Subject: Heavy-lift drone for mountain and island sites

Hello,

We are a start-up that moves building materials and relief goods to places without a road. We need a battery-powered heavy-lift multirotor drone that carries its load on a hook beneath it. Our first users are waiting, so the first aircraft should be flying with them within months. After that we expect 40 a year.

It should lift 200 kg routinely and 220 kg now and then. Our permit application states 192 kg ready to fly with batteries, and 420 kg at take-off. Hovering at 420 kg may draw 69 kW, and we need at least 12 minutes of it before the landing reserve. Our chargers are for 18-cell packs of 66.6 V. One person must be able to change a pack without tools, so none may weigh over 15 kg.

Our crews work from clearings 6 m across. For the road the aircraft has to fit a trailer 2.3 m wide, 2.3 m long and 1.9 m high inside. Two people should be able to stow it and set it up by hand, without tools. It must refuse to start if anything that moves for stowing is not locked.

It will work in rain and land on rough ground, sometimes hard; please design for 2 g. If one motor or one battery fails in hover, the pilot must still be able to land. Ground crew need a stop that works even if the flight controller has hung. The pilot must see the load and release it from the ground.

The maker has a general engineering shop with regular suppliers: casting, forging, machining, sheet metal, tube work, welding, moulding, printing, rubber, electronics and surface finishing. They have no source for composite laminates, apart from catalogue propellers.

Regards,
Operations lead

## Design

**Thrust from a six-metre clearing**

At 420 kg the aircraft needs 420 × 9.81 = 4,120 N to hover. The clearing limits how I can spread it. Twelve separate 1.6 m propellers on a ring need a ring radius of about 3.1 m, which makes the aircraft 7.8 m across. Six single propellers of 1.8 m would fit and need half the motors, but one dead motor then takes out a whole arm. I choose six arms with two 1.6 m propellers each, one above and one below, turning opposite ways. With the rotor axes 1,750 mm from the centre, the span is 5.1 m and neighbouring tips clear each other by about 150 mm. The lower propeller works in the wake of the upper, so it gets more pitch, 810 mm against 760 mm, to balance the torques.

Each pair hovers at 4,120 / 6 = 687 N. I size for 1,100 N per pair, 1.6 times hover. If a whole arm fails and I idle the opposite one, four pairs still give 4,400 N.

I expect 28 N·m per rotor at about 1,650 rpm: 28 × 173 rad/s × 12 = 58 kW at the shafts, or 68 kW from the batteries at 85 % efficiency. Direct-drive motors rated at 30 N·m, 48 N·m peak, leave only 2 N·m in hover and 3 N·m at the 45 N·m of full thrust, so a bench run must confirm torque and heat. At 45 rpm per volt they would turn at 2,610 rpm unloaded on a sagging 58 V, against no more than 2,150 rpm needed at full thrust. A gearbox would allow smaller motors but add twelve sets of gears to look after.

**Arms without laminates**

Carbon tube and plate would be the light choice, but the maker cannot get them. I use 7075-T6 aluminium and accept the mass. The arm tubes are 80 mm in diameter. At the edge of the outer body clamp, full thrust bends the inner tube with 1,100 N × 1.184 m = 1,302 N·m. A 2.5 mm wall has a section modulus of 11,440 mm³, so the stress is 114 MPa. Outside the fold I use 2 mm: 782 N·m on 9,320 mm³ is 84 MPa. With the pinch of the hinge sleeves the tubes stay under 230 MPa, about half the yield of 7075-T6; their fatigue life is still to be worked out.

The body is two 3 mm plates, 104 mm apart, with the arm roots clamped between them. A welded hub would need straightening, and would still need decks for the batteries and electrics. Each root lies in two saddles 211 mm apart. The outer one takes 1,100 × 1,408 / 211 = 7.3 kN. Rails join the saddles and dowels join the clamp's halves, so that the arm's moment goes into the plates as push and pull.

**Folding upward**

From hinge to end cap an outer arm is 887 mm long. The hinge's lower eye stands 748 mm above the floor, so the arm cannot hang down. Swung sideways until it points at the next hinge, its motor axis would stop 76 mm from that hinge, and the motor alone has a radius of 82 mm. It would have to stop short, with only a latch to hold it there. I fold the arms up and past the vertical instead, by 135 degrees. Folded, the aircraft is about 1.65 m high and 2.02 m across opposite hinges. Gravity holds each arm against a stop at both ends of its travel.

The pivot is 60 mm above the tube's axis and a lock pin 60 mm below it. Full thrust gives 1,100 × 0.837 = 921 N·m at the joint, or 7.7 kN on the pin. In double shear, 11.9 mm of hardened stainless steel sees 35 MPa. The pin screws in by hand, a spring clip secures it, and its shank presses a sealed switch. That switch alone would also shut on a pin screwed in while its arm is still up, so the lowered arm presses a second one in the fork's flange. The twelve switches are in series, and the aircraft does not arm unless all are shut. The same pin holds the folded arm down for the road.

The hinge halves grip their tubes for the life of the aircraft. Under lasting tension 7075-T6 can crack by stress corrosion, so they are 6061-T6 with a 5.4 mm sleeve wall. The motor mounts, controller brackets, leg sockets and tees are pinched for life too, but still 7075-T6; they must become 6061-T6 as well, with their stresses reworked. A bonded insert keeps each tube round under the pinch.

**A thousand amps, and rain**

Six packs of 55 Ah hold 6 × 55 × 66.6 = 22 kWh. Used down to 15 %, that is 16 minutes at 69 kW. Each pack weighs 12 kg and is strapped in a perforated basket between two arms. This keeps the mass low and lets one person lift a pack out by its handles.

Hover takes about 1,030 A. With one pack gone and 58 V on the bus, the other five carry 237 A each, inside the 250 A of their plugs. Fuses of 250 A would have only 13 A to spare, so they are 300 A. The packs' leads are 50 mm² and carry 4.7 A/mm²; 35 mm² would carry 6.8. Two copper rings collect the current. An arm draws from the packs on either side of it, so no part of the rings carries more than 237 A, or 2.2 A/mm² in 18 × 6 mm. Bulkheads wall in the electrics, drain slots empty the belly, and the controllers are potted.

The stop uses two loops through normally closed contacts, which hold the packs' main switches on. Either the hand-held button or the one under the belly opens both, without the flight controller. That unit rides on gel mounts: four at 0.3 N/mm under 0.43 kg bounce at 8.4 Hz, well below the 20 to 28 Hz at which the rotors turn in hover, empty or loaded.

From the controllers the leads run beside the outer tubes, enter them about 320 mm beyond the hinge and cross the fold 45 mm below the pivot. Three loose turns in the inner tube feed the 71 mm that folding takes, and a shock cord draws them back.

**Ground and load**

Six legs stand on two skids 1,010 mm apart. Four legs splay by 19 degrees, because their tops stand 253 mm from the centre line and the skids 505 mm. I take the 2 g landing on those four: 2,060 N each. At the cross brace a leg is bent by 2,060 × 0.132 = 272 N·m, which is 126 MPa in a 40 × 2 mm tube of 6061-T6, against a yield of about 240 MPa. Four wire ropes run from lugs under the inner saddles to a bought electric hook rated for 500 kg. A camera under the nose looks down at the load.

**Making and building forty**

Forty aircraft need 240 or 480 of each part made for the arms, too few to justify dies when users are waiting. Plates, baskets and busbars are laser-cut. Clamps, hinges, mounts and hubs are milled, and a 63 mm saw can reach the slits in hinges and mounts. Posts, caps and inserts are turned, and the lead guides are printed. Only the cover needs a former. Motors, controllers, blades, packs, plugs and hook are bought.

The bottom plate is fitted out first, then the inner arms with their finished looms, then the top plate. Landing gear, outer arms, baskets, avionics and cover follow, and the blades, hook and packs come last. An outer arm comes off by unplugging its controllers, cutting two cable ties, drawing the leads back and taking out two pins.

**Against the brief**

- 192 kg ready to fly: missed. My tally is about 227 kg, still to be weighed: 217.5 kg of parts and 9.1 kg of leads (39 m of 16 mm² at 0.17 kg/m, 3.7 m of 50 mm² at 0.5 kg/m, and 0.6 kg of signal leads). Packs, motors, controllers and blades alone are 128 kg. Can your application state the weighed mass instead?
- 200 kg load within 420 kg: missed by 7 kg. That tally leaves 193 kg, less what the blade catches and their sensors weigh. Can your application allow 227 + 200 + 3 = 430 kg, the 3 kg being for these? The motor and battery failure tests must then be run at 430 kg, where a lost pack puts 237 × (430 / 420)^1.5 = 246 A on each 250 A plug.
- 220 kg load: missed by 27 kg at the take-off limit, though the hook and bridle can hold it. Can your application allow 227 + 220 + 3 = 450 kg for these lifts? The motor and battery failure tests must then be run at 450 kg, where hover takes 28 × 450 / 420 = 30 N·m per motor, all that it is rated for, and a lost pack puts 237 × (450 / 420)^1.5 = 263 A on each 250 A plug. Stronger plugs and sockets must come first.
- 69 kW: to be tested. The 68 kW holds at 1,650 rpm; at 1,700 rpm it would be 70 kW. At 2,000 m, thinner air would make it about 75 kW, a miss. How high are your sites, and can the limit rise there?
- 12 minutes: to be tested; 16 calculated.
- 66.6 V packs under 15 kg, changed without tools: met, 12 kg.
- 6 m clearing: met, 5.1 m.
- Trailer: met, 2.02 m across and 1.65 m high.
- Stowing by hand: missed so far. Without packs it still weighs 155 kg, too much for two to lift into the trailer; it needs a ramp and skid wheels that come off for flight, which are not in the model yet. Stowing must then be tested with two people.
- No start unlocked: missed in part. The switches notice a missing lock pin, and one screwed in while its arm is still up, but the folding blades have only friction and no switch. Each blade needs a catch. A fixed sensor beside each motor must block the start until it has read both catches shut while the crew turn the rotor by hand; this is still to be worked out.
- Motor failure: to be tested. Thrust suffices, but with the whole opposite arm idle each remaining motor would draw about 86 × 1.5^1.5 = 158 A through a 150 A fuse. So after one failure the flight controller idles only one motor opposite, turning the other way: ten then draw 86 × 1.2^1.5 = 113 A each. They still run above their continuous rating, and need a bench test at 34 N·m. Their phase plugs would carry 133 × 1.2 = 160 A, over their 150 A, and must be a larger size.
- Battery failure: to be tested. The fuses have 63 A to spare per pack, but the plugs only 13 A, and they need a heat test at 237 A.
- Independent stop, release and view of the load: provided, to be tested.
- Rain and rough ground: to be tested.
- 2 g landing: to be tested. The legs bear it when left and right share it; skids, tees and a one-sided landing are still open.
- First aircraft within months: to be confirmed with the suppliers of motors and packs.
- 40 a year: suits these processes.

The weak spots follow from my choices. Metal costs payload. Hover uses 28 of the motors' 30 N·m. The hinge is the hardest-worked joint: I estimate a factor of about 1.4 on yield beside the lock pin at full thrust, so the first arm gets a proof load, and I must calculate its fatigue life before release. Its pinch screws must be set to 1.8 N·m and no more.

The model that follows does not have the blade catches and their sensors, the larger phase plugs, the skid wheels and ramp, or the change to 6061-T6 in the other pinched parts yet. I will not release it until they are settled.

design.py (build123d, millimetres) builds the pieces and their assembly, and ends with product, the parts list, where each made piece names the folder of its shop programs. Its other words: bodies: what moves as one, the first standing still; joins: how the copies of a body hold; joints: a tree, each at 0 in the pose drawn; stops: copies that meet at the end of a range; cables: drawn only; order: each copy with the way it comes from, and how far; show: about six seconds of the product at work; carries: the load of its use; yearly: how many are made in a year; spec: the ratings, loads, sizes and flows of such a product; drives: what moves each axis; tools: tool points with their payload; balances: it walks, flies, swims or balances. Part 1 of 4:

FILE: design.py
"""Twelve-rotor coaxial hexacopter for 200 kg of load: six folding arms on a plate body with six battery bays."""

import math

from build123d import *


# Layout. Along an arm x runs outward; in a bay y runs outward.
ARMS = 6
ROTOR_R = 1750
ARM_Z = 808
FIT = 0.2  # a clamp's bore over its drawn tube; the screws take it up
SLIT = 2
LEAD_IN = 0.8
PITCH = {3: 0.5, 4: 0.7, 5: 0.8, 6: 1.0, 8: 1.25, 10: 1.5, 12: 1.75}
CLEAR = {3: 3.4, 4: 4.5, 5: 5.5, 6: 6.6}
HEAD_SEAT = {4: 8, 5: 9.5}
SHOULDER = {10: (8, 13, 16, 7, 5), 12: (10, 16, 18, 9, 6)}  # ISO 7379: thread, its length, head, its height, key
POCKET_R = 4.5  # corners of milled pockets

PLATE_T, BODY_GAP = 3, 104
BODY_FLAT, BODY_CORNER = 525, 578
DECK_Z = ARM_Z - BODY_GAP / 2
BELLY_Z = DECK_Z - PLATE_T
ROOF_Z = DECK_Z + BODY_GAP + PLATE_T
BAY_R, BAY_L, BAY_W = 422, 281, 168
HATCH_D, FUSE_WAY = 236, 13  # under the cover: the way to the board and the terminals, and for a key to each fuse
DRAIN_R, DRAIN = 28, (30, 6)  # under the electrics and under the well in each root clamp; slots too narrow for a finger
ARROW_R, PATCH = 223, (44, 36, 0.2)  # patches shut the arrow and the inner spare holes from below
SPARE_HOLES = [(232, 15), (254, 15), (439, 15), (460, 15)]  # for mission equipment, along each arm
LEAD_WAY, SIDE_HOLES = (465, 18), [(491, -21), (491, 21)]  # and over the left and the right arm
PANEL_R, PANEL_L, PANEL_T = 519, 484, 2
PANEL_TABS, PANEL_TAB, CUT_PLAY = (-190, 0, 190), 24, 0.6
VENT_PITCH, VENT_W, VENT_H, DIAMOND_X = 48, 20, 68, 205
POST_D, POST_THREAD, CLINCH_HOLE = 10, 12, 5.4
INNER_POST, BASKET_POST = (64, 246), (165, BAY_R)
CENTRE_POST = (150, 100)  # radius and angle; these brace the top plate against the arms' lift, under the cover
BULKHEAD_R, BULKHEAD_L, BULKHEAD_T, BULKHEAD_LIP = 316, 239, 1, 12  # with the inner saddles they wall in the electrics

# Root clamps and load lugs
CLAMP_R = (342, 553)
CLAMP_T, CLAMP_W, CLAMP_GAP = 26, 108, 1
CLAMP_MID, CLAMP_SPAN = sum(CLAMP_R) / 2, CLAMP_R[1] - CLAMP_R[0]
CLAMP_BOLTS, ROOT_HOLE = (13, 94), 6.2
RAIL_Y, RAIL_T, RAIL_FILLET = 41, 3, 8.5
DOWEL, DOWEL_Y, DOWEL_BOSS, DOWEL_DEPTH = (8, 24), 47.5, 40, 12  # ISO 2338
CLAMP_SCREW_X, CLAMP_SEAT, CLAMP_THREAD, CLAMP_WAY = 13, 33, 14, 10  # these hold the arm until the top plate is on; they come and go through the bottom plate
PILOT_HOLE = (9, 5.5)  # lug and shoe find their place on the head of a screw
LUG_BASE, LUG_WEB, LUG_DROP, LUG_EYE = 10, 14, 26, 14

# Bridle and cargo hook
SHACKLE_PIN, SHACKLE_BAR, SHACKLE_GAP, SHACKLE_EYE, SHACKLE_L = 12, 10, 16, (25, 11), 42  # D shackle for 1 t
SLING_ARMS = (1, 2, 4, 5)  # the other two lugs stand over the middle brace
APEX_Z, ROPE_D, THIMBLE_R, MASTER_R, MASTER_DROP = 330, 6, 17, 28, 34  # the legs pass the middle brace on both sides and meet under it
HOOK, HOOK_TOP, HOOK_THROAT, HOOK_OPEN = (90, 36, 74), 18, (46, 30), 75
BEAM, BEAM_PIN, BEAM_DROP = (68, 12, 18), 10, 82

# Baskets and packs
BASKET_L, BASKET_W, BASKET_H, BASKET_T, BASKET_BEND = 277, 165, 250, 1.5, 1.5
BASKET_LIP, BASKET_TAB, BASKET_TAB_W = 150, 178, 44
MESH_D, MESH_PITCH, MESH_ROW, MESH_ROWS = 27, 35, 34, 7
PACK, HANDLE_X, HANDLE = (270, 152, 146), 95, (20, 100, 30)  # strapped low in its basket
PAD, STRAP_W, STRAP_T = (250, 140, 3), 25, 1.5
FLOOR_GAP, NOTCH = 0.25, (STRAP_W / 2 + 2, 7)
SOCKET_R, SOCKET, SOCKET_SCREWS, SOCKET_FLANGE = 277, (66, 28, 50), (74, 34), 8
PLUG_NOSE, PLUG_BODY, POLE_X, DATA_X, SOCKET_JACK = (54, 18, 22), (60, 30, 20), 14, 24, 16

# Arm tubes
TUBE_D, TUBE_ROOT = 80, 322
INNER_WALL, OUTER_WALL = 2.5, 2  # 114 and 84 MPa at full thrust
ENTRY_R, ENTRY = 1236, (56, 25, 6)
GROMMET_WALL, GROMMET_LIP, GROMMET_SKIN = 2, 1.5, 1.5
ENTRY_SLANT, POWER_ENTRY, SIGNAL_ENTRY = 30, (8, 6), (-12, 0)  # where the leads pierce the grommet's skin
TUBE_DRAIN, INNER_DRAINS, OUTER_DRAINS = 4.5, (365,), (1440, 1680)  # underneath, where the bending is small
# An insert is bonded in under each hinge sleeve and past its mouth; the pinched tube then stays under 160 MPa, and under 230 at full thrust
INSERT_L, INSERT_WALL, INSERT_TAPER, INSERT_GLUE = 108, 3, (9, 2), 0.2
BESIDE_Y, LEAD_TIE = TUBE_D / 2 + 6, (4.8, 1.3)  # a tie round the leads bears on each grommet, so that the cord's pull does not reach the plugs
LEAD_TIE_R = ENTRY_R + ENTRY[0] / 2 + GROMMET_WALL + 2

HINGE_ALLOY = "aluminium 6061-T6"
HINGE_R, FOLD = 913, 135  # the arms fold up past the vertical
JOINT_PLAY = 0.1  # each face stands back
STOP_SCREW, STOP_Y, STOP_Z = (6, 16), 30, -40  # ISO 4026; set with the lock pin in, they bear the open arm so that the pin slides freely
SLEEVE_D, SLEEVE_L, PASSAGE_D, PASSAGE_FILLET = 91, 126, 74, 3
FLANGE_T, FLANGE_W, FLANGE_H = 26, 92, 95
KNUCKLE_Z, KNUCKLE_R, KNUCKLE_FLAT, GUSSET = 60, 12, 11, 20
HEEL_L, HEEL_BACK, HEEL_NOSE = 28.5, 23, 2.5  # its land from the pin, and the angle of its back
BUFFER = (12, 50, 8)  # 95 Shore A: it gives 0.4 mm under the folded arm, and 2.3 mm to take the 24 J of one that is let fall
STOW_AT, STOW_HOLE = (16, 13), 12.2  # from the hinge pin; here the lock pin and its clip hold the folded arm down by its heel
FORK_GAP, TONGUE_W = 52, 51.7
EAR_FROM, EAR_W, EAR_TOP, EAR_SEAT = 55, 22, 58, 8
PINCH_X, PINCH_Z = (64, 81, 98, 115), 51
WINDOW_X, WINDOW = (43, 83), (46, 20)
LOCATOR_X, LOCATOR_SEAT, LOCATOR_SPOT = 63, 44.2, 6.5
SIDE_POCKETS, SIDE_POCKET = ((-31, 10), (0, 5), (31, 10)), (24, 16)  # height and depth of each
PIN_D, PIN_PLAIN = 12, 80  # ISO 7379 shoulder screw 12 x 80, M10
BUSH_D, BUSH_GLUE, BUSH_L = 14, 0.04, 51.5  # bonded, so that the eye bears no hoop stress and the film parts the two metals
LOCK_D, LOCK_HEAD, LOCK_L, LOCK_NECK, LOCK_FILLET, LOCK_DRAW = 11.9, (22, 16), 102, (7.6, 3), 0.6, 84
LOCK_GROOVE, GROOVE_AT, LANYARD_AT, LANYARD_HOLE, LANYARD_D = (14, 3), 4.5, (41, 31), 3, 1.5  # pin and clip each hang on a wire rope, whose ferrule lies in a side pocket of the fork
STEEL_THREAD, STEEL_THREAD_L, STEEL_THREAD_SEAT = 14, 10, (10.5, 13)  # the lock pin screws into a key-locked steel insert; depths of its thread and its core hole
SWITCH_Y, SWITCH_THREAD, SWITCH_L, SWITCH_WAY = 30, (5, 0.5), 12, (19, 8)  # the lock pin's shank presses it in by 0.7 mm over its last two turns
ARM_SWITCH = (40, -35)  # on the fork's flange, through a side pocket; the lowered arm presses this one in by 0.7 mm
LOCK_TIP, CLIP_AT, CLIP_HOLE, CLIP_DRAW = (8, 9), 96, 2.3, 60  # for a 2 mm spring clip
LOCK_ANGLE = 45  # where the thread happens to stop
LONG_FILLET, SIDE_FILLET = 10.5, 7
SAW_D, SAW_OFF = 63, 9  # the slitting saw, and how far its centre stays off an ear
HINGE_SAW = (EAR_FROM + 5, EAR_TOP + SAW_OFF)

# The leads cross the fold in a row near the pin
POWER_D, PHASE_D, PACK_D, SIGNAL_D, THIN_D, CORD_D = 8, 8, 13, 3, 4, 6
ROW_Z, MINUS_Y, PLUS_Y, SIGNAL_Y = 15, 4, 12, 17.5
GUIDE_BACK, GUIDE_FLANGE, GUIDE_WALL, GUIDE_PLAY, GUIDE_SLOT, GUIDE_R = 1, 2, 2.5, 0.4, (46, 14), 20  # the slot passes the plugs
BUNG_D, BUNG_T, BUNG_SLIT = 77, 8, 0.6  # squeezed by its tube, it closes on the leads
BUNG_ROW, BUNG_SWITCH = {MINUS_Y: 9, PLUS_Y: 19, SIGNAL_Y: 26.5}, 31.5  # in the bung the row spreads

# Coaxial mount
MOUNT_D, MOUNT_FROM, MOUNT_TO = 88, -55, 45
RIB_W, RIB_TOP, RIB_FLOOR, RIB_LUG = 40, 60, 45.5, 16
CHEEK_PLAY = 0.05  # a close sliding fit on the lugs: the motor holds the seat flat, so its cheeks give little to the cross bolts
CROSS_X, CROSS_Z, CROSS_HOLE, CHEEK_IN = 22, 52, 6.2, (RIB_W + CHEEK_PLAY) / 2
WING_T, WING_OUT, WING_SCREWS, WING_Y, WING_SAW = 18, 58, (-43, -5), 51, 5
WING_SAW_Y = WING_OUT + SAW_OFF
SEAT_D, SEAT_T, CHEEK_T, CHEEK_L, CHEEK_H = 116, 6, 10, 64, 14
SEAT_WINDOW, SEAT_WINDOW_R, SEAT_BORE, PILOT_DEPTH = 20, 42, 34, 4
CAP_D, CAP_T, CAP_PLUG, CAP_PLUG_D = 84, 5, 10, TUBE_D - 2 * OUTER_WALL - 0.4

# Speed controllers
ESC_R, ESC, ESC_CASE, ESC_Y, ESC_RISE = 1567.5, (195, 50, 100), 30, 50, 13
ESC_SCREWS, ESC_FOOT, ESC_LEADS, ESC_JACK = (100, 60), 12, 12, 24
ESC_CORNER, ESC_GUARD, ESC_GUARD_CHAMFER, ESC_LAMP = 12, (32, 70, 124), 16, (24, 16, 2)
POLE_Z, POLE_PLUG, POLE_NOSES, NOSE_L = 7, (12, 30), {"Plus plug": 10, "Minus plug": 9}, 12  # each nose latches in its own socket only
PHASE_PLUG, PHASE_NOSE = (40, 14, 18), (36, 10)
BRACKET_T, BRACKET_D, BRACKET_PAD, BRACKET_EAR, BRACKET_SCREW_Z, BRACKET_FILLET = 12, 90, 12, (16, 57), -52, 4.5

# Motors, hubs and blades
MOTOR_Z = RIB_TOP + SEAT_T
MOTOR_D, MOTOR_H, MOTOR_PCD, MOTOR_PILOT = 164, 66, 100, 40
SLOTS, MAGNETS, SHAFT_D = 36, 42, 20
BEARING, BEARING_Z = (20, 42, 12), (4, 42)  # 6004
PHASE_X, PHASE_Y, PHASE_PITCH, OUTLET, OUTLET_Z = -15, -67, 12, (36, 16, 13.5), 1
HUB_W, HUB_T, HUB_JAW, HUB_CAP_T, HUB_POST = 44, 14, 18, 8, 35
HUB_SCREWS, HUB_PILOT, HUB_WINDOW_X, HUB_WINDOW = (88, 26), 20, 23, (30, 14)
PIVOT_R, PIVOT_HOLE, ROOT_PLAY, BLADE_FOLD = 80, 10.1, 0.3, 90
PIVOT_D, PIVOT_PLAIN = 10, 30  # ISO 7379 shoulder screw 10 x 30, M8
PIVOT_SEAT = PIVOT_PLAIN - HUB_CAP_T - HUB_JAW
WEAR_D, WEAR_T, JAW_PLAY = 40, 1, 0.2  # the blade's root has a plastic wear face on each side
# Disc spring DIN 2093 C 31.5: pressed from 1.85 to 1.1 high, it gives 680 N and holds 3 N m, three times the blade's weight
DISC_SPRING, DISC_BITE, GROOVE = (16.3, 31.5, 0.8), 0.3, (16, 32.5, 0.9)
ROOT_T = HUB_JAW - 2 * WEAR_T - JAW_PLAY
UPPER_PITCH, LOWER_PITCH = 760, 810  # the lower rotor works in the upper one's wake, and is steeper so that their torques cancel
CONING, CAMBER = 7, 0.04
ROTOR_ANGLE = (91, -94)
# radius, leading edge, trailing edge, thickness, share of the full twist
BLADE = [(108, 21, 21, 15, 0), (125, 22, 23, 15, 0.15), (165, 28, 42, 13.5, 0.62), (215, 33, 56, 12, 1), (300, 39, 51, 10, 1), (400, 43, 42, 8.5, 1),
         (500, 43, 34, 7, 1), (600, 39, 27, 6, 1), (700, 31, 23, 4.5, 1), (770, 21, 21, 3.5, 1), (799, 11, 20, 2.5, 1)]
BLADE_SEAMS = (3, 9)  # the sections at which the shank and the tip meet the blade

# Landing gear
GEAR_D, GEAR_WALL = 40, 2
LEG_R, SKID_L, BRACE_Z = 505, 1180, 401
SHOE_T, SHOE_SCREWS, SHOE_HEAD_WAY = 10, 14, 11
CUP_D, CUP_FLOOR, CUP_L, CUP_EAR, CUP_SCREWS, CUP_SCREW_Y, CUP_FILLET, CUP_SAW = 48, 24, 80, (16, 36), (58, 72), 29, 8.5, 45  # the screws stand near the mouth, where the slit lets the socket close
CUP_THREAD, CUP_SEAT, CUP_SAW_Y = 14, 7, CUP_EAR[1] + SAW_OFF
TEE_D, TEE_W, TEE_L, TEE_BRANCH, TEE_SOCKET, TEE_LEDGE, TEE_WAY = 48, 47, 68, 46, 41, 1.5, 34
TEE_HOLE = 5.2  # an M5 bolt crosses the ring and the through tube
TEE_EAR, TEE_SCREW_X, TEE_SCREWS, TEE_FILLET = 16, 28, (9, 32), 6.5
SKID_Z = TEE_D / 2
HIP_Z = BELLY_Z - SHOE_T
HIP_X, LEG_Y = LEG_R * math.cos(math.radians(60)), LEG_R * math.sin(math.radians(60))
SPLAY = math.degrees(math.atan2(LEG_R - HIP_X, HIP_Z - SKID_Z))
BRACE_X = HIP_X + (HIP_Z - BRACE_Z) * math.tan(math.radians(SPLAY))
# Low on the far left leg, 0.9 m from the busbars, the compass sees 2 to 4 uT of their field in the level, even with one pack out
COMPASS, COMPASS_LEG, COMPASS_AT, COMPASS_SADDLE, COMPASS_THREAD = (30, 24, 50), 3, 640, 14, 12

# Power distribution
MINUS_R, PLUS_R, BUS_W, BUS_T = 80, 110, 18, 6
BUS_FEET, BRANCH_ANGLE, MINUS_TURN = (40, 160, 220, 340), 10, -10  # fuses stand on both sides of each arm; a pack's minus terminal stands beside its fuse
RETURN_Y = 7.5  # each controller has a minus terminal of its own
BUS_INSULATOR, FUSE_INSULATOR, COLLAR = (15, 19, 5, 7.5), (20, 25, 6, 9), (13, 1)  # across flats, height, thread, its depth; brass ends
FUSE_SPAN, FUSE_TAB = 51, 1.5  # bolt-down fuse
PALM_T, BARREL, WASHER, TERMINAL_L = 2, (11, 20), (12, 1.5), 12
LARGE_LUG, SMALL_LUG = (18, 20), (14, 12)  # width of palm and barrel
CONVERTER_R, CONVERTER, CONVERTER_SCREWS, CONVERTER_JACK = 256, (96, 44, 20), 80, 32
TAP_ANGLE, TAP_TURN = 100, -20  # a converter's fuse on the plus ring
STOP_AT, STOP_D, STOP_DEPTH = (275, 0), 22.3, 24  # 22 mm panel hole
CAMERA_AT, CAMERA_SCREWS, CAMERA_BOSS, CAMERA_FLANGE = (0, 297), 62, 14, (72, 20, 3)  # at the nose, between two braces; screwed on from below
HOOK_ARM, HOOK_WAY_AT, HOOK_WAY = 4, (290, -40), 8
COMPASS_ARM, COMPASS_WAY_AT = 2, (290, 40)
BUS_Z = DECK_Z + FUSE_INSULATOR[1]

# Signal board and avionics
BOARD_FLAT, BOARD_T, BOARD_HOLE_R, STANDOFF_H, STANDOFF_STUD = 68, 1.6, 62, 55, 6
BOARD_Z = DECK_Z + STANDOFF_H
ARM_PORT, LOCK_PORT, PLUG_H, JACK = (61, 14), 24, 10, (10, 4)
PORTS = {"converter A": (0, 38), "converter B": (0, -38), "pilot A": (-33, 16), "pilot B": (33, -16), "pilot aux": (-33, -9), "monitor": (-33, -17.5),
         "radio": (-15, 9), "camera": (-15, 0), "hook": (-16, -9), "first pack": (14, 34.5), "last pack": (-14, -34.5), "pack data": (15.25, 25.5),
         "receiver": (16, 8), "receiver A": (-13, -25.5), "receiver B": (-37.5, 6.5), "button A": (-23, -25.5), "button B": (-27.5, 6.5)}
TRAY, TRAY_SCREWS, TRAY_WAIST = (164, 266, 2), (140, 242), (92, 210)
# 0.43 kg on four mounts of 0.3 N/mm bounces at 8.4 Hz and rocks at 11 Hz; the rotors hover at 20 to 28 Hz
DAMPERS, DAMPER, DAMPER_THREAD, PILOT_PLATE = (76, 84), (15, 15), 6, (110, 120, 3)
PILOT, PILOT_SCREWS, PILOT_JACK_PITCH = (56, 90, 26), (44, 78), 12
RADIO_Y, RADIO, RADIO_SCREWS, RADIO_JACK_PITCH, RECEIVER = 95, (70, 40, 20), 46, 13, (60, 40, 16)
AERIALS, AERIAL_L, AERIAL_STUD = [(-214, -78), (214, -78), (214, 78)], 250, (8, 12)  # under the belly, in sight of the ground

# Cover
COVER_R, COVER_TOP_R, COVER_H, COVER_RIM, COVER_DRAFT, COVER_T, COVER_FILLET = 200, 130, 80, 16, 4, 2.4, 4
GASKET, SPACER_T, MEMBRANE = (168, 175, 3), 2, (10, 0.3)  # the spacers let the foam be squeezed by a third
COVER_Z = ROOF_Z + SPACER_T
COVER_SCREW_R, COVER_TAB = 181, (30, 188)
COVER_VENTS = [(x * 72, y * v) for x in (-1, 1) for y in (-1, 1) for v in (36, 56)]
SLOPE_VENT_AT, SLOPE_VENTS, RIM_VENT_AT = (40, 52), (28, 20), (27, 8)
ANTENNA_D, ANTENNA_RISE, ANTENNA_DEPTH, ANTENNA_SCREW_R, VENT_D = 80, 6, 12, 52, 4

UP = (Align.CENTER, Align.CENTER, Align.MIN)
DOWN = (Align.CENTER, Align.CENTER, Align.MAX)
FOOT = (Align.CENTER, Align.MIN)


def polar(r, angle):
    return r * math.cos(math.radians(angle)), r * math.sin(math.radians(angle))


def grid(a, b):
    return [(x * a / 2, y * b / 2) for x in (-1, 1) for y in (-1, 1)]


def round_body(points, start=0):
    """The points of one arm or bay, repeated round the body."""
    return [tuple(Vector(*p).rotate(Axis.Z, start + k * 360 / ARMS))[:2] for k in range(ARMS) for p in points]


def tangent(point, centre, r, side):
    """Where a line from point touches the circle."""
    dx, dy = point[0] - centre[0], point[1] - centre[1]
    x, y = polar(r, math.degrees(math.atan2(dy, dx) + side * math.acos(r / math.hypot(dx, dy))))
    return centre[0] + x, centre[1] + y


def on_circle(sketch, d):
    """The corners where ribs and ears meet a ring of that diameter."""
    return [v for v in sketch.vertices() if abs(math.hypot(v.X, v.Y) - d / 2) < 1e-4 and sum(e.geom_type == GeomType.LINE and e.distance_to(v) < 1e-4 for e in sketch.edges()) == 1]


def facing(x, y, z, way):
    return Plane((x, y, z), z_dir=way).location


def hole(d, depth):
    Cylinder(d / 2, depth, align=DOWN, mode=Mode.SUBTRACT)


def blind_thread(d, depth):
    hole(d, depth)
    hole(d - PITCH[d], depth + 3 * PITCH[d])


def lead_in(d):
    Cone(d / 2, d / 2 + LEAD_IN, LEAD_IN, align=DOWN, mode=Mode.SUBTRACT)


def keyed_socket():
    """For a plug with a latch."""
    Cylinder(JACK[0] / 2, JACK[1], align=UP)
    with Locations((0, 0, JACK[1])):
        hole(JACK[0] - 3, JACK[1] - 1)
        Box(JACK[0] / 2 - 0.7, 2, JACK[1] - 1, align=(Align.MIN, Align.CENTER, Align.MAX), mode=Mode.SUBTRACT)


def turned(outline):
    """A round piece from its half section, as (radius, z)."""
    with BuildPart() as piece:
        with BuildSketch(Plane.XZ):
            Polygon(*outline, align=None)
        revolve(axis=Axis.Z)
    return piece.part


# ---------------------------------------------------------------- body

CLAMP_HOLES = [(r + x, y) for r in CLAMP_R for x, y in grid(*CLAMP_BOLTS)]
POSTS = [polar(*CENTRE_POST)] + [(side * x, y) for x, y in (INNER_POST, BASKET_POST) for side in (-1, 1)]
SHOE_HOLES = [polar(SHOE_SCREWS, a) for a in (60, 180, 300)]
CONVERTER_HOLES = [(x * CONVERTER_SCREWS / 2, y * CONVERTER_R) for y in (1, -1) for x in (-1, 1)]
COVER_HOLES = round_body([(0, COVER_SCREW_R)])
CLINCH_HOLES = COVER_HOLES + grid(*TRAY_SCREWS)
CAMERA_FEET = [(x * CAMERA_SCREWS / 2, 0) for x in (-1, 1)]
CAMERA_HOLES = [(CAMERA_AT[0] + x, CAMERA_AT[1]) for x, _ in CAMERA_FEET]
BOARD_HOLES = round_body([(0, BOARD_HOLE_R)])
FUSE_R = PLUS_R + FUSE_SPAN
ARM_ANGLES, BAY_ANGLES = range(0, 360, 60), range(90, 450, 60)
BRANCH_ANGLES = [a + side * BRANCH_ANGLE for a in ARM_ANGLES for side in (-1, 1)]
FUSE_HOLES = [polar(FUSE_R, a) for a in (*BAY_ANGLES, *BRANCH_ANGLES)]
BUS_HOLES = [polar(r, a) for r in (PLUS_R, MINUS_R) for a in BUS_FEET]
LEAD_HOLES = [round_body([HOOK_WAY_AT])[HOOK_ARM], round_body([COMPASS_WAY_AT])[COMPASS_ARM]]
CLAMP_SCREWS = [(side * CLAMP_SCREW_X, side * DOWEL_Y) for side in (-1, 1)]
CLAMP_WAYS = round_body([(CLAMP_MID + x, -y) for x, y in CLAMP_SCREWS])
ARROW = [(0, 14), (-16, -2), (-12, -6), (-2.5, 3.5), (-2.5, -14), (2.5, -14), (2.5, 3.5), (12, -6), (16, -2)]


def plate_outline():
    """What the top and the bottom plate share: outline, bays, tab slots and the holes of clamps and posts."""
    with BuildSketch() as plate:
        RegularPolygon(BODY_FLAT, ARMS, major_radius=False)
        RegularPolygon(BODY_CORNER, ARMS, major_radius=False, rotation=30, mode=Mode.INTERSECT)
        fillet(plate.vertices(), 10)
        with PolarLocations(BAY_R, ARMS, 30):
            RectangleRounded(BAY_W, BAY_L, 2, mode=Mode.SUBTRACT)
        with PolarLocations(PANEL_R, ARMS, 30), Locations([(0, y) for y in PANEL_TABS]):
            Rectangle(PANEL_T + CUT_PLAY, PANEL_TAB + CUT_PLAY, mode=Mode.SUBTRACT)
        with Locations(round_body(CLAMP_HOLES)):
            Circle(ROOT_HOLE / 2, mode=Mode.SUBTRACT)
        with Locations(round_body(POSTS + [(r, 0) for r in CLAMP_R])):
            Circle(CLEAR[5] / 2, mode=Mode.SUBTRACT)
    return plate.sketch


def make_top_plate():
    with BuildPart() as plate:
        with BuildSketch():
            add(plate_outline())
            Circle(HATCH_D / 2, mode=Mode.SUBTRACT)
            with Locations(FUSE_HOLES):
                Circle(FUSE_WAY / 2, mode=Mode.SUBTRACT)
            with PolarLocations(SOCKET_R, ARMS, 30):
                RectangleRounded(SOCKET[1] + CUT_PLAY, SOCKET[0] + CUT_PLAY, 2, mode=Mode.SUBTRACT)
            with Locations(round_body([(x, SOCKET_R + y) for x, y in grid(*SOCKET_SCREWS)])):
                Circle(CLEAR[3] / 2, mode=Mode.SUBTRACT)
            with Locations(round_body(SPARE_HOLES) + [(side * x, y) for x, y in SIDE_HOLES for side in (-1, 1)]):
                Circle(CLEAR[5] / 2, mode=Mode.SUBTRACT)
            with PolarLocations(LEAD_WAY[0], 2):
                Circle(LEAD_WAY[1] / 2, mode=Mode.SUBTRACT)
            with Locations(CLINCH_HOLES):
                Circle(CLINCH_HOLE / 2, mode=Mode.SUBTRACT)
            with Locations((0, ARROW_R)):  # points to the nose
                Polygon(*ARROW, align=None, mode=Mode.SUBTRACT)
        extrude(amount=PLATE_T)
    return plate.part


def make_bottom_plate():
    with BuildPart() as plate:
        with BuildSketch():
            add(plate_outline())
            with Locations(round_body([(LEG_R + x, y) for x, y in SHOE_HOLES])):
                Circle(SHOE_HEAD_WAY / 2, mode=Mode.SUBTRACT)
            for places, d in ((FUSE_HOLES, CLEAR[6]), (BUS_HOLES, CLEAR[5]), (CONVERTER_HOLES, CLEAR[4]), (CAMERA_HOLES + BOARD_HOLES, 3), (CLAMP_WAYS, CLAMP_WAY),
                              (AERIALS, AERIAL_STUD[0] + CUT_PLAY), ([CAMERA_AT], CAMERA_BOSS + CUT_PLAY), ([STOP_AT], STOP_D), (LEAD_HOLES, HOOK_WAY)):
                with Locations(places):
                    Circle(d / 2, mode=Mode.SUBTRACT)
            for r in (DRAIN_R, CLAMP_MID):
                with PolarLocations(r, ARMS):
                    SlotOverall(*DRAIN, mode=Mode.SUBTRACT)
        extrude(amount=PLATE_T)
    return plate.part


def make_side_panel():
    with BuildPart() as panel:
        with BuildSketch():
            Rectangle(PANEL_L, BODY_GAP)
            with Locations([(x, 0) for x in PANEL_TABS]):
                Rectangle(PANEL_TAB, BODY_GAP + 2 * PLATE_T - 0.4)
            with Locations([(k * VENT_PITCH, 0) for k in (-3, -2, -1, 1, 2, 3)]):
                SlotOverall(VENT_H, VENT_W, rotation=90, mode=Mode.SUBTRACT)
            SlotOverall(36, 8, mode=Mode.SUBTRACT)
            with GridLocations(2 * DIAMOND_X, 0, 2, 1):
                Polygon((18, 0), (0, 14), (-18, 0), (0, -14), align=None, mode=Mode.SUBTRACT)
        extrude(amount=PANEL_T)
    return panel.part


def make_post():
    with BuildPart() as post:
        Cylinder(POST_D / 2, BODY_GAP, align=UP)
        chamfer(post.edges().filter_by(GeomType.CIRCLE), 0.5)
        with Locations(Pos(0, 0, BODY_GAP), Rot(180, 0, 0)):
            blind_thread(5, POST_THREAD)
    return post.part


def make_bulkhead():
    """A channel whose web lies on z = 0. A bead of sealant joins it to both plates and to the saddles at its ends."""
    t = BULKHEAD_T
    with BuildPart() as bulkhead:
        with BuildSketch(Plane.YZ):
            RectangleRounded(BODY_GAP, 2 * BULKHEAD_LIP, 2 * t, align=FOOT)
            with Locations((0, t)):
                RectangleRounded(BODY_GAP - 2 * t, 2 * BULKHEAD_LIP, t, align=FOOT, mode=Mode.SUBTRACT)
            Rectangle(BODY_GAP, BULKHEAD_LIP, align=FOOT, mode=Mode.INTERSECT)
        extrude(amount=BULKHEAD_L / 2, both=True)
    return bulkhead.part


def make_patch():
    with BuildPart() as patch:
        with BuildSketch():
            RectangleRounded(*PATCH[:2], 3)
        extrude(amount=PATCH[2])
    return patch.part


CLAMP_CROWN = (BODY_GAP - TUBE_D) / 2


def clamp_plan():
    """Two saddles, joined by a rail on each side of the tube, with a boss for a dowel and a screw in each rail."""
    waist = (CLAMP_SPAN - CLAMP_T - DOWEL_BOSS) / 2
    with BuildSketch() as plan:
        Rectangle(CLAMP_SPAN + CLAMP_T, CLAMP_W)
        with GridLocations(waist + DOWEL_BOSS, 2 * (RAIL_Y + RAIL_T) + CLAMP_W, 2, 2):
            RectangleRounded(waist, CLAMP_W, RAIL_FILLET, mode=Mode.SUBTRACT)
        RectangleRounded(CLAMP_SPAN - CLAMP_T, 2 * RAIL_Y, RAIL_FILLET, mode=Mode.SUBTRACT)
    return plan.sketch


def make_root_clamp():
    """One half, about the tube's axis, which lies along x. Rails and dowels turn the arm's moment into push and pull in the plates, without friction."""
    with BuildPart() as clamp:
        extrude(Pos(0, 0, CLAMP_GAP / 2) * clamp_plan(), amount=(BODY_GAP - CLAMP_GAP) / 2)
        Cylinder((TUBE_D + FIT) / 2, 2 * CLAMP_SPAN, rotation=(0, 90, 0), mode=Mode.SUBTRACT)
        with Locations((0, 0, BODY_GAP / 2)), GridLocations(CLAMP_SPAN, 0, 2, 1):
            hole(5, CLAMP_CROWN + 1)
            with GridLocations(*CLAMP_BOLTS, 2, 2):
                hole(ROOT_HOLE, BODY_GAP / 2)
        with Locations([facing(0, side * DOWEL_Y, CLAMP_GAP / 2, (0, 0, -1)) for side in (-1, 1)]):
            hole(DOWEL[0], DOWEL_DEPTH)
            lead_in(DOWEL[0])
        with Locations([(x, y, BODY_GAP / 2) for x, y in CLAMP_SCREWS]):
            hole(HEAD_SEAT[5], BODY_GAP / 2 - CLAMP_SEAT)
            hole(CLEAR[5], BODY_GAP / 2)
        with Locations([facing(x, -y, CLAMP_GAP / 2, (0, 0, -1)) for x, y in CLAMP_SCREWS]):
            blind_thread(5, CLAMP_THREAD)
    return clamp.part


def make_dowel():
    with BuildPart() as dowel:
        Cylinder(DOWEL[0] / 2, DOWEL[1], align=UP)
        chamfer(dowel.edges().filter_by(GeomType.CIRCLE), 0.8)
    return dowel.part


# ---------------------------------------------------------------- load


def eye_outline(height):
    """A web with a round end about the origin, reaching down by height."""
    with BuildSketch() as web:
        Rectangle(CLAMP_T, height, align=(Align.CENTER, Align.MAX))
        Circle(CLAMP_T / 2)
    return web.sketch


def make_load_lug():
    """Nut plate of an inner saddle, with an eye whose web lies in the plane of the bridle's leg. Drawn with the eye upward."""
    with BuildPart() as lug:
        Box(CLAMP_T, CLAMP_W, LUG_BASE, align=UP)
        fillet(lug.edges().filter_by(Axis.Z), 3)
        with BuildSketch(Plane.XZ), Locations((0, LUG_DROP)):
            add(eye_outline(LUG_DROP))
        extrude(amount=LUG_WEB / 2, both=True)
        with Locations([facing(0, side * LUG_WEB / 2, LUG_DROP, (0, side, 0)) for side in (-1, 1)]):
            hole(LUG_EYE, LUG_WEB)
            lead_in(LUG_EYE)
        with Locations((0, 0, LUG_BASE)), GridLocations(*CLAMP_BOLTS, 2, 2):
            hole(6, LUG_BASE)
        with Locations(Rot(180, 0, 0)):
            hole(*PILOT_HOLE)
    return lug.part


SHACKLE_OUT, BOW_R = SHACKLE_GAP / 2 + SHACKLE_EYE[1], (SHACKLE_GAP + SHACKLE_EYE[1]) / 2
PIN_SINK = (LUG_EYE - SHACKLE_PIN) / 2
SLING_RISE = BELLY_Z - LUG_DROP - APEX_Z
SLING_LEAN, SLING_L = math.degrees(math.atan2(CLAMP_R[0], SLING_RISE)), math.hypot(CLAMP_R[0], SLING_RISE)


def make_shackle():
    """The pin's axis is y and the bow hangs toward -z."""
    r, neck = BOW_R, -SHACKLE_PIN / 2 - 2
    with BuildPart() as shackle:
        with BuildLine(Plane.YZ):
            Line((-r, neck), (-r, r - SHACKLE_L))
            ThreePointArc((-r, r - SHACKLE_L), (0, -SHACKLE_L), (r, r - SHACKLE_L))
            Line((r, r - SHACKLE_L), (r, neck))
        with BuildSketch(Plane.XY.offset(neck)), Locations((0, -r)):
            Circle(SHACKLE_BAR / 2)
        sweep()
        with GridLocations(0, 2 * r, 1, 2):
            Cylinder(SHACKLE_EYE[0] / 2, SHACKLE_EYE[1], rotation=(90, 0, 0))
        with Locations(facing(0, -SHACKLE_OUT, 0, (0, -1, 0))):
            hole(SHACKLE_PIN + 0.4, SHACKLE_OUT)
            hole(SHACKLE_PIN, 2 * SHACKLE_OUT)
    return shackle.part


def make_shackle_pin():
    """Its collar bears on z = 0; a wire through the eye keeps it from working out."""
    with BuildPart() as pin:
        Cylinder(SHACKLE_PIN / 2, 2 * SHACKLE_OUT, align=DOWN)
        Cylinder(9, 3, align=UP)
        with BuildSketch(Plane.XZ), Locations((0, 9)):
            Circle(8)
            Circle(2.5, mode=Mode.SUBTRACT)
        extrude(amount=2.5, both=True)
    return pin.part


def make_bridle():
    """Four wire ropes with thimbles, swaged into a head with a ring; they meet at the origin."""
    eye = SLING_L - PIN_SINK - SHACKLE_L + (SHACKLE_BAR + ROPE_D) / 2 - THIMBLE_R
    with BuildPart() as bridle:
        with Locations([Rot(0, 0, ARM_ANGLES[k]) * Rot(0, SLING_LEAN, 0) for k in SLING_ARMS]):
            with Locations((0, 0, 10)):
                Cylinder(ROPE_D / 2, eye - THIMBLE_R - 20, align=UP)
            with Locations((0, 0, eye - THIMBLE_R)):
                Cylinder(ROPE_D, 25, align=DOWN)
            with Locations((0, 0, eye)):
                Torus(THIMBLE_R, ROPE_D / 2, rotation=(90, 0, 0))
        with Locations((0, 0, -8)):
            Cylinder(18, 22, align=UP)
        with Locations((0, 0, -MASTER_DROP)):
            Torus(MASTER_R, SHACKLE_BAR / 2, rotation=(90, 0, 0))
    return bridle.part


BEAM_PIVOT = (-BEAM[0] / 2, 0, -BEAM_DROP)
HOOK_JACK = (-HOOK[0] / 2, 0, -HOOK_TOP - 20)


def make_hook_case():
    """About its eye. The latch, its solenoid and the return spring lie inside."""
    with BuildPart() as case:
        with Locations((0, 0, -HOOK_TOP)):
            Box(*HOOK, align=DOWN)
        fillet(case.edges().filter_by(Axis.Y), 6)
        with BuildSketch(Plane.XZ):
            add(eye_outline(HOOK_TOP))
            Circle(LUG_EYE / 2, mode=Mode.SUBTRACT)
        extrude(amount=LUG_WEB / 2, both=True)
        with Locations((0, 0, -HOOK_TOP - HOOK[2])):
            Box(HOOK_THROAT[0], HOOK[1], HOOK_THROAT[1], align=UP, mode=Mode.SUBTRACT)
        with Locations((0, 0, BEAM[2] / 2 - BEAM_DROP)):
            Box(HOOK[0], BEAM[1] + 0.4, HOOK[2], align=DOWN, mode=Mode.SUBTRACT)
        with Locations(BEAM_PIVOT):
            Cylinder(BEAM_PIN / 2, HOOK[1], rotation=(90, 0, 0))
        with Locations(facing(*HOOK_JACK, (-1, 0, 0))):
            keyed_socket()
    return case.part


def make_hook_beam():
    """About its pivot."""
    with BuildPart() as beam:
        with BuildSketch(Plane.XZ):
            with Locations((BEAM[0] / 2, 0)):
                SlotCenterToCenter(BEAM[0], BEAM[2])
            Circle(BEAM_PIN / 2 + 0.04, mode=Mode.SUBTRACT)
        extrude(amount=BEAM[1] / 2, both=True)
    return beam.part


# ---------------------------------------------------------------- battery bays

MESH_Z = [-BASKET_H / 2 + (k - (MESH_ROWS - 1) / 2) * MESH_ROW for k in range(MESH_ROWS)]
MESH_Y = [(k - 1.5) * MESH_PITCH for k in range(4)]
MESH_X = [k * MESH_PITCH for k in (1, 2, 3)]
BASKET_INSIDE = BASKET_W - 2 * BASKET_T


def make_basket_end():
    """Half the floor, an end wall and the flange that hangs on the top plate, whose face is z = 0."""
    t, r, x, z = BASKET_T, BASKET_BEND, BASKET_L / 2, -BASKET_H
    with BuildPart() as end:
        with BuildSketch(Plane.XZ) as side:
            Polygon((FLOOR_GAP, z), (x, z), (x, 0), (BASKET_TAB, 0), (BASKET_TAB, t), (x - t, t), (x - t, z + t), (FLOOR_GAP, z + t), align=None)
            for corner, radius in (((x, 0), r), ((x - t, z + t), r), ((x, z), r + t), ((x - t, t), r + t)):
                fillet(side.vertices().sort_by_distance(corner)[0], radius)
        extrude(amount=BASKET_INSIDE / 2, both=True)
        with BuildSketch(Plane.XY.offset(t)):
            Rectangle(2 * BASKET_LIP, BASKET_INSIDE)
            RectangleRounded(2 * BASKET_TAB, BASKET_TAB_W, 8)
            with Locations((BASKET_POST[0], 0)):
                Circle(CLEAR[5] / 2, mode=Mode.SUBTRACT)
            with Locations([(u, v) for u in MESH_X for v in MESH_Y]):
                Circle(MESH_D / 2, mode=Mode.SUBTRACT)
            with GridLocations(0, BASKET_INSIDE, 1, 2):  # for the strap
                Rectangle(2 * NOTCH[0], 2 * NOTCH[1], mode=Mode.SUBTRACT)
        extrude(amount=-BASKET_H - t, mode=Mode.INTERSECT)
        with Locations([facing(x, v, w, (1, 0, 0)) for v in MESH_Y for w in MESH_Z]):
            hole(MESH_D, t)
    return end.part


def make_basket_wall():
    with BuildPart() as wall:
        with BuildSketch():
            RectangleRounded(BASKET_L, BASKET_H, BASKET_BEND + BASKET_T)
            with GridLocations(MESH_PITCH, MESH_ROW, 7, MESH_ROWS):
                Circle(MESH_D / 2, mode=Mode.SUBTRACT)
        extrude(amount=BASKET_T)
    return wall.part


def make_pack_pad():
    with BuildPart() as pad:
        with BuildSketch():
            RectangleRounded(*PAD[:2], 10)
        extrude(amount=PAD[2])
    return pad.part


def make_pack():
    with BuildPart() as pack:
        Box(*PACK, align=UP)
        fillet(pack.edges(), 6)
        with BuildSketch(Plane.YZ) as handle, Locations((0, PACK[2])):
            RectangleRounded(HANDLE[1], 2 * HANDLE[2], 14)
            RectangleRounded(HANDLE[1] - 8, 2 * HANDLE[2] - 8, 10, mode=Mode.SUBTRACT)
        with GridLocations(2 * HANDLE_X, 0, 2, 1):
            add(extrude(handle.sketch, amount=HANDLE[0] / 2, both=True, mode=Mode.PRIVATE))
    return pack.part


def make_strap():
    """Round the pack and under the floor; z = 0 is the pack's underside."""
    under = PAD[2] + BASKET_T
    with BuildPart() as strap:
        with BuildSketch(Plane.YZ):
            with Locations((0, (PACK[2] - under) / 2)):
                RectangleRounded(PACK[1] + 2 * STRAP_T, PACK[2] + under + 2 * STRAP_T, 2 + STRAP_T)
                RectangleRounded(PACK[1], PACK[2] + under, 2, mode=Mode.SUBTRACT)
        extrude(amount=STRAP_W / 2, both=True)
        with Locations((0, 30, PACK[2] + STRAP_T)):  # cam buckle
            Box(STRAP_W + 6, 36, 8, align=UP)
    return strap.part


SOCKET_JACKS = [((side * SOCKET[0] / 2, 0, -SOCKET_JACK), (side, 0, 0)) for side in (1, -1)]


def make_pack_socket():
    """z = 0 is the underside of the top plate. The signal pins lead to a jack at each end, for the ring that joins the packs."""
    with BuildPart() as socket:
        with BuildSketch(Plane.XY.offset(PLATE_T)):
            RectangleRounded(*SOCKET[:2], 2)
        extrude(amount=-SOCKET[2] - PLATE_T)
        with BuildSketch():
            RectangleRounded(SOCKET_SCREWS[0] + 10, SOCKET_SCREWS[1] + 10, 5)
        extrude(amount=-SOCKET_FLANGE)
        with GridLocations(*SOCKET_SCREWS, 2, 2):
            hole(3, SOCKET_FLANGE)
        with Locations((0, 0, PLATE_T)):
            Box(*PLUG_NOSE, align=DOWN, mode=Mode.SUBTRACT)
        with Locations([facing(*at, direction) for at, direction in SOCKET_JACKS]):
            keyed_socket()
    return socket.part


def make_pack_plug():
    with BuildPart() as plug:
        Box(*PLUG_BODY, align=UP)
        chamfer(plug.edges().group_by(Axis.Z)[-1], 3)
        Box(*PLUG_NOSE, align=DOWN)
    return plug.part


# ---------------------------------------------------------------- arms

SEAT_X = FLANGE_T + GUIDE_FLANGE  # a tube ends on the flange of its lead guide
INNER_L = HINGE_R - SEAT_X - TUBE_ROOT
OUTER_FROM = HINGE_R + SEAT_X
OUTER_L = ROTOR_R + MOUNT_TO - OUTER_FROM
# Holes for locating screws, then drains: place along the tube, side, diameter. None stands at the outer saddle, where the bending is greatest
INNER_HOLES = [(CLAMP_R[0] - TUBE_ROOT, (0, 0, -1), CLEAR[5]), (HINGE_R - LOCATOR_X - TUBE_ROOT, (0, 1, 0), CLEAR[3])]
OUTER_HOLES = [(LOCATOR_X - SEAT_X, (0, -1, 0), CLEAR[3]), (ROTOR_R - OUTER_FROM, (0, 0, 1), CLEAR[5])]
INNER_HOLES += [(r - TUBE_ROOT, (0, 0, -1), TUBE_DRAIN) for r in INNER_DRAINS]
OUTER_HOLES += [(r - OUTER_FROM, (0, 0, -1), TUBE_DRAIN) for r in OUTER_DRAINS]


def arm_tube(length, wall, holes):
    with BuildPart() as tube:
        with BuildSketch(Plane.YZ):
            Circle(TUBE_D / 2)
            Circle(TUBE_D / 2 - wall, mode=Mode.SUBTRACT)
        extrude(amount=length)
        for x, way, d in holes:
            with Locations(facing(x, way[1] * TUBE_D / 2, way[2] * TUBE_D / 2, way)):
                hole(d, 2 * wall)
    return tube.part


def make_inner_tube():
    return arm_tube(INNER_L, INNER_WALL, INNER_HOLES)


def insert_sizes(wall):
    """Outside and bore of the insert for a tube of that wall."""
    bore = TUBE_D - 2 * wall
    return bore - INSERT_GLUE, bore - 2 * INSERT_WALL

def make_tube_insert(wall):
    """Keeps its tube round under the pinch of the sleeve. z = 0 is flush with the tube's end; the far end thins out, so that it leaves no step in the tube's stiffness."""
    (outside, bore), (taper, thinning) = (d / 2 for d in insert_sizes(wall)), INSERT_TAPER
    return turned([(bore, 0), (outside, 0), (outside, INSERT_L - 0.3), (outside - 0.3, INSERT_L), (bore + thinning, INSERT_L), (bore, INSERT_L - taper)])


def entry_outline(grow):
    with BuildSketch() as entry:
        RectangleRounded(ENTRY[0] + 2 * grow, ENTRY[1] + 2 * grow, ENTRY[2] + grow)
    return entry.sketch


def make_outer_tube():
    with BuildPart() as tube:
        add(arm_tube(OUTER_L, OUTER_WALL, OUTER_HOLES))
        with BuildSketch(Plane.XZ), Locations((ENTRY_R - OUTER_FROM, 0)):
            add(entry_outline(GROMMET_WALL))
        extrude(amount=TUBE_D, both=True, mode=Mode.SUBTRACT)
    return tube.part


ENTRY_Y = TUBE_D / 2 - OUTER_WALL / 2


def make_grommet():
    """As it lies in a cable entry on the tube's -y side; the origin is on the tube's axis. Its skin stretches over the plugs and closes on the leads."""
    def shell(outer, inner, grow, open_middle=True):
        with BuildPart() as band:
            with BuildSketch(Plane.XZ):
                add(entry_outline(grow))
                if open_middle:
                    add(entry_outline(0), mode=Mode.SUBTRACT)
            extrude(amount=TUBE_D)
            Cylinder(outer, 2 * ENTRY[0], rotation=(0, 90, 0), mode=Mode.INTERSECT)
            Cylinder(inner, 2 * ENTRY[0], rotation=(0, 90, 0), mode=Mode.SUBTRACT)
        return band.part

    outside, inside = TUBE_D / 2, TUBE_D / 2 - OUTER_WALL
    with BuildPart() as grommet:
        add(shell(ENTRY_Y + GROMMET_SKIN / 2, ENTRY_Y - GROMMET_SKIN / 2, 1, False))
        for (x, z), d in ((POWER_ENTRY, POWER_D), (SIGNAL_ENTRY, SIGNAL_D)):
            with Locations([facing(x, -ENTRY_Y, w, (*polar(1, -ENTRY_SLANT), 0)) for w in {z, -z}]):
                Cylinder(d / 2, ENTRY[0] / 2, mode=Mode.SUBTRACT)
        add(shell(outside + 1, inside - 1, GROMMET_WALL))
        add(shell(outside + GROMMET_LIP, outside, GROMMET_WALL + 2))
        add(shell(inside, inside - GROMMET_LIP, GROMMET_WALL + 1))
    return grommet.part


def make_lead_tie():
    """Round three leads that run along x; it bears on x = 0."""
    (width, t), span = LEAD_TIE, 2 * POWER_ENTRY[1]
    with BuildPart() as tie:
        with BuildSketch(Plane.YZ):
            SlotCenterToCenter(span, POWER_D + 2 * t, rotation=90)
            with Locations((0, -(span + POWER_D) / 2 - 2)):  # its lock
                Rectangle(6, 4)
            SlotCenterToCenter(span, POWER_D, rotation=90, mode=Mode.SUBTRACT)
        extrude(amount=width)
    return tie.part


def make_bung():
    """Anchors the leads in the tube's root and keeps water from the electrics. It opens along its slit and is laid round the finished loom; the middle hole takes the cord."""
    with BuildPart() as bung:
        with BuildSketch():
            Circle(BUNG_D / 2)
            Circle(CORD_D / 2, mode=Mode.SUBTRACT)
            for y, d in zip(BUNG_ROW.values(), (POWER_D, POWER_D, SIGNAL_D)):
                with GridLocations(2 * y, 0, 2, 1):
                    Circle(d / 2, mode=Mode.SUBTRACT)
            with Locations((BUNG_SWITCH, 0)):
                Circle(SIGNAL_D / 2, mode=Mode.SUBTRACT)
            with Locations((-BUNG_ROW[SIGNAL_Y], 0)):
                Rectangle(BUNG_D, BUNG_SLIT, align=(Align.MIN, Align.CENTER), mode=Mode.SUBTRACT)
        extrude(amount=BUNG_T)
    return bung.part


def make_lead_guide():
    """Lines the passage of a hinge half. Its slot keeps the leads off the closing faces, and its shoe gives them their bend when the arm is folded."""
    r, floor, roof = (PASSAGE_D - GUIDE_PLAY) / 2, ROW_Z - GUIDE_SLOT[1] / 2, ROW_Z + GUIDE_SLOT[1] / 2
    x, z = GUIDE_BACK + GUIDE_R, roof + GUIDE_R
    with BuildPart() as guide:
        with BuildSketch(Plane.YZ.offset(GUIDE_BACK)):
            Circle(r)
            Circle(r - GUIDE_WALL, mode=Mode.SUBTRACT)
            with Locations((0, floor - GUIDE_WALL)):
                Rectangle(2 * r, r, align=FOOT)
            Circle(r, mode=Mode.INTERSECT)
        extrude(amount=SEAT_X - GUIDE_BACK)
        with BuildSketch(Plane.YZ.offset(FLANGE_T)):
            Circle((TUBE_D - GUIDE_PLAY) / 2)
            Circle(r - GUIDE_WALL, mode=Mode.SUBTRACT)
        extrude(amount=GUIDE_FLANGE)
        with BuildSketch(Plane.XZ):
            Polygon((0, floor), (SEAT_X, floor), (SEAT_X, roof), (x, roof), (x, z), (0, z), align=None)
            with Locations((x, z)):
                Circle(GUIDE_R, mode=Mode.SUBTRACT)
        extrude(amount=GUIDE_SLOT[0] / 2, both=True, mode=Mode.SUBTRACT)
        with Locations(facing(SWITCH_WAY[0], 0, -r, (0, 0, -1))):
            hole(SWITCH_WAY[1], 2 * GUIDE_WALL)
    return guide.part


GUSSET_TOUCH = tangent((GUSSET, FLANGE_H / 2), (0, KNUCKLE_Z), KNUCKLE_R, 1)
GUSSET_SLOPE = math.degrees(math.atan2(GUSSET_TOUCH[1] - KNUCKLE_Z, GUSSET_TOUCH[0]))  # of its normal
LAND_DROP = KNUCKLE_Z - FLANGE_H / 2 - BUFFER[2]  # of the buffer's top under the pin
STOW_LOBE = FLANGE_T - STOW_AT[0]
STOW = (STOW_AT[0], KNUCKLE_Z + STOW_AT[1])


def from_pin(r, angle):
    x, z = polar(r, angle)
    return x, KNUCKLE_Z + z


def heel_corners():
    """Root and end of its back, then end and root of its land, which lies on the buffer when the arm is folded."""
    reach, land = math.hypot(HEEL_L, LAND_DROP), 180 - FOLD
    return [from_pin(KNUCKLE_R / math.cos(math.radians(GUSSET_SLOPE - HEEL_BACK)), HEEL_BACK), from_pin(reach, HEEL_BACK),
            *(from_pin(r, land + math.degrees(math.asin(LAND_DROP / r))) for r in (reach, KNUCKLE_R))]


def lobe_corners():
    """From the flange's back up to the lobe of the stow hole, and the tangent from there to the knuckle."""
    normal = math.degrees(math.atan2(STOW_AT[1], STOW_AT[0]) + math.acos((KNUCKLE_R - STOW_LOBE) / math.hypot(*STOW_AT)))
    x, z = polar(STOW_LOBE, normal)
    return [(FLANGE_T, FLANGE_H / 2), (FLANGE_T, STOW[1]), (STOW[0] + x, STOW[1] + z), from_pin(KNUCKLE_R, normal)]


def knuckle_outline(heel):
    """A hinge half from the side: the two knuckles, and the notch before the ear. The upper knuckle has a heel on the tongue, and a lobe on the fork."""
    top, flat = FLANGE_H / 2, KNUCKLE_Z - KNUCKLE_FLAT
    crown = [(GUSSET, top), *heel_corners()] if heel else lobe_corners()
    with BuildSketch() as side:
        Polygon((0, -GUSSET_TOUCH[1]), (GUSSET_TOUCH[0], -GUSSET_TOUCH[1]), (GUSSET, -top), (SLEEVE_L, -top), (SLEEVE_L, EAR_TOP + 1), (EAR_FROM, EAR_TOP + 1),
                (EAR_FROM, top), *crown, (0, KNUCKLE_Z), align=None)
        with GridLocations(0, 2 * KNUCKLE_Z, 1, 2):
            Circle(KNUCKLE_R)
        fillet([side.vertices().sort_by_distance(p)[0] for p in ((GUSSET, -top), (EAR_FROM, top))], SIDE_FILLET)
        if heel:
            fillet([side.vertices().sort_by_distance(p)[0] for p in (*crown[:2], crown[-1])], SIDE_FILLET)
            fillet([side.vertices().sort_by_distance(p)[0] for p in crown[2:4]], HEEL_NOSE)
        else:
            with Locations(STOW):
                Circle(STOW_LOBE)
        with Locations((JOINT_PLAY, 0)):
            Rectangle(2 * KNUCKLE_R, 2 * flat, align=(Align.MAX, Align.CENTER), mode=Mode.SUBTRACT)
    return side.sketch


def sleeve_section():
    with BuildSketch(Plane.YZ.offset(FLANGE_T)) as sleeve:
        Circle(SLEEVE_D / 2)
        Rectangle(EAR_W, EAR_TOP, align=FOOT)
        fillet(on_circle(sleeve, SLEEVE_D), LONG_FILLET)
    return sleeve.sketch


def hinge_half(bands, heel):
    """The pins lie at x = 0 and the sleeve points to +x; bands: where knuckles stand, as (middle, width)."""
    with BuildPart() as half:
        extrude(sleeve_section(), amount=SLEEVE_L - FLANGE_T)
        with BuildSketch(Plane.YZ.offset(FLANGE_T)):
            Rectangle(FLANGE_W, FLANGE_H)
        extrude(amount=-FLANGE_T)
        with BuildSketch(Plane.YZ.offset(FLANGE_T)):
            for y, width in bands:
                with Locations((y, 0)):
                    Rectangle(width, 4 * KNUCKLE_Z)
        extrude(amount=-FLANGE_T - KNUCKLE_R - 1)
        with BuildSketch(Plane.XZ):
            add(knuckle_outline(heel))
        extrude(amount=FLANGE_W, both=True, mode=Mode.INTERSECT)
        with Locations(facing(SLEEVE_L, 0, 0, (1, 0, 0))):
            hole(TUBE_D + FIT, SLEEVE_L - FLANGE_T)
            hole(PASSAGE_D, SLEEVE_L)
            lead_in(TUBE_D + FIT)
        mouth = half.edges().filter_by(GeomType.CIRCLE).filter_by(lambda e: abs(e.radius - PASSAGE_D / 2) < 1e-4).group_by(Axis.X)[0]
        fillet(mouth, PASSAGE_FILLET)  # the leads bend over this edge when the arm is folded
        with BuildSketch(Plane.XZ), Locations([(x, 0) for x in WINDOW_X]):
            SlotOverall(*WINDOW, rotation=90)
        extrude(amount=FLANGE_W, both=True, mode=Mode.SUBTRACT)
        for side in (-1, 1):
            for z, depth in SIDE_POCKETS:
                with BuildSketch(Plane.XZ.offset(side * FLANGE_W / 2)), Locations((FLANGE_T / 2, z)):
                    RectangleRounded(SIDE_POCKET[1], SIDE_POCKET[0], POCKET_R)
                extrude(amount=-side * depth, mode=Mode.SUBTRACT)
        with BuildSketch(Plane.XZ):
            SlotCenterPoint((SLEEVE_L, HINGE_SAW[1]), HINGE_SAW, SAW_D)
        extrude(amount=SLIT / 2, both=True, mode=Mode.SUBTRACT)
        with Locations([facing(x, -EAR_W, PINCH_Z, (0, -1, 0)) for x in PINCH_X]):
            hole(HEAD_SEAT[5], EAR_W - EAR_SEAT)
            hole(CLEAR[5], EAR_W)
            hole(5, 2 * EAR_W)
        with Locations(facing(LOCATOR_X, -SLEEVE_D / 2, 0, (0, -1, 0))):
            hole(LOCATOR_SPOT, SLEEVE_D / 2 - LOCATOR_SEAT)
            hole(3, 6)
    return half.part


def knuckles(y):
    return [facing(0, y, z, (0, y, 0)) for z in (KNUCKLE_Z, -KNUCKLE_Z)]


HINGE_EYE, LOCK_EYE = knuckles(FLANGE_W / 2)
SWITCH_SEAT = facing(GUSSET_TOUCH[0], SWITCH_Y, -GUSSET_TOUCH[1], (GUSSET_TOUCH[0], 0, KNUCKLE_Z - GUSSET_TOUCH[1]))  # on the side of the eye that bears no load
ARM_SWITCH_SEAT = facing(FLANGE_T, *ARM_SWITCH, (1, 0, 0))


def make_hinge_fork():
    width = (FLANGE_W - FORK_GAP) / 2
    with BuildPart() as fork:
        add(hinge_half([(side * (FORK_GAP + width) / 2, width) for side in (-1, 1)], False))
        with Locations(knuckles(-FLANGE_W / 2)):
            hole(PIN_D, PIN_PLAIN)
            hole(10, FLANGE_W)
            lead_in(PIN_D)
        with Locations(LOCK_EYE):
            hole(STEEL_THREAD, STEEL_THREAD_SEAT[0])
            hole(STEEL_THREAD - PITCH[10], STEEL_THREAD_SEAT[1])
        with Locations(facing(STOW[0], -FLANGE_W / 2, STOW[1], (0, -1, 0))):
            hole(STOW_HOLE, FLANGE_W)
            lead_in(STOW_HOLE)
        with Locations([facing(0, side * LANYARD_AT[0], LANYARD_AT[1], (-1, 0, 0)) for side in (-1, 1)]):
            hole(LANYARD_HOLE, FLANGE_T)
        with Locations(SWITCH_SEAT):
            hole(SWITCH_THREAD[0], KNUCKLE_R)
        with Locations(ARM_SWITCH_SEAT):  # threaded in the pocket's rear wall, and free in the front one
            hole(SWITCH_THREAD[0], FLANGE_T)
        with Locations(facing(0, *ARM_SWITCH, (-1, 0, 0))):
            hole(CLEAR[5], FLANGE_T / 2)
        with Locations(facing(SWITCH_WAY[0], 0, -FLANGE_H / 2, (0, 0, -1))):  # for the switch's lead
            hole(SWITCH_WAY[1], FLANGE_H / 4)
    return fork.part


def make_fold_buffer():
    with BuildPart() as buffer:
        Box(*BUFFER, align=UP)
    return buffer.part


def make_fork_grommet():
    """Its collar bears on z = 0."""
    r, wall = SWITCH_WAY[1] / 2, (FLANGE_H - PASSAGE_D) / 2
    return turned([(SIGNAL_D / 2, -wall), (r - LEAD_IN, -wall), (r, LEAD_IN - wall), (r, 0), (r + GROMMET_LIP, 0), (r + GROMMET_LIP, GROMMET_LIP), (SIGNAL_D / 2, GROMMET_LIP)])


def make_lock_switch(tip=KNUCKLE_R - LOCK_D / 2):
    """Its collar bears on z = 0; the plunger is drawn as the lock pin, or the lowered arm, presses it."""
    d = SWITCH_THREAD[0]
    with BuildPart() as switch:
        add(turned([(0, -tip), (0.6, -tip), (1.5, 1 - tip), (d / 2, 1 - tip), (d / 2, 0), (4, 0), (4, 1), (JACK[0] / 2, 1), (JACK[0] / 2, SWITCH_L), (0, SWITCH_L)]))
        with BuildSketch(Plane.XY.offset(1)):
            RegularPolygon(JACK[0] / 2 + 0.5, 6, major_radius=False)
        extrude(amount=4)
        with Locations((0, 0, SWITCH_L)):
            keyed_socket()
    return switch.part


STOP_THREAD = STOP_SCREW[1] + 2


def make_hinge_tongue():
    with BuildPart() as tongue:
        add(hinge_half([(0, TONGUE_W)], True))
        for place, d in zip(knuckles(-TONGUE_W / 2), (BUSH_D, PIN_D)):
            with Locations(place):
                hole(d, TONGUE_W)
        for side in (-1, 1):
            for place, d in zip(knuckles(side * TONGUE_W / 2), (BUSH_D, PIN_D)):
                with Locations(place):
                    lead_in(d)
        with Locations([facing(0, y, STOP_Z, (-1, 0, 0)) for y in (-STOP_Y, STOP_Y)]):  # the key comes from behind
            hole(STOP_SCREW[0], STOP_THREAD)
            hole(STOP_SCREW[0] - PITCH[STOP_SCREW[0]], FLANGE_T)
    return tongue.part
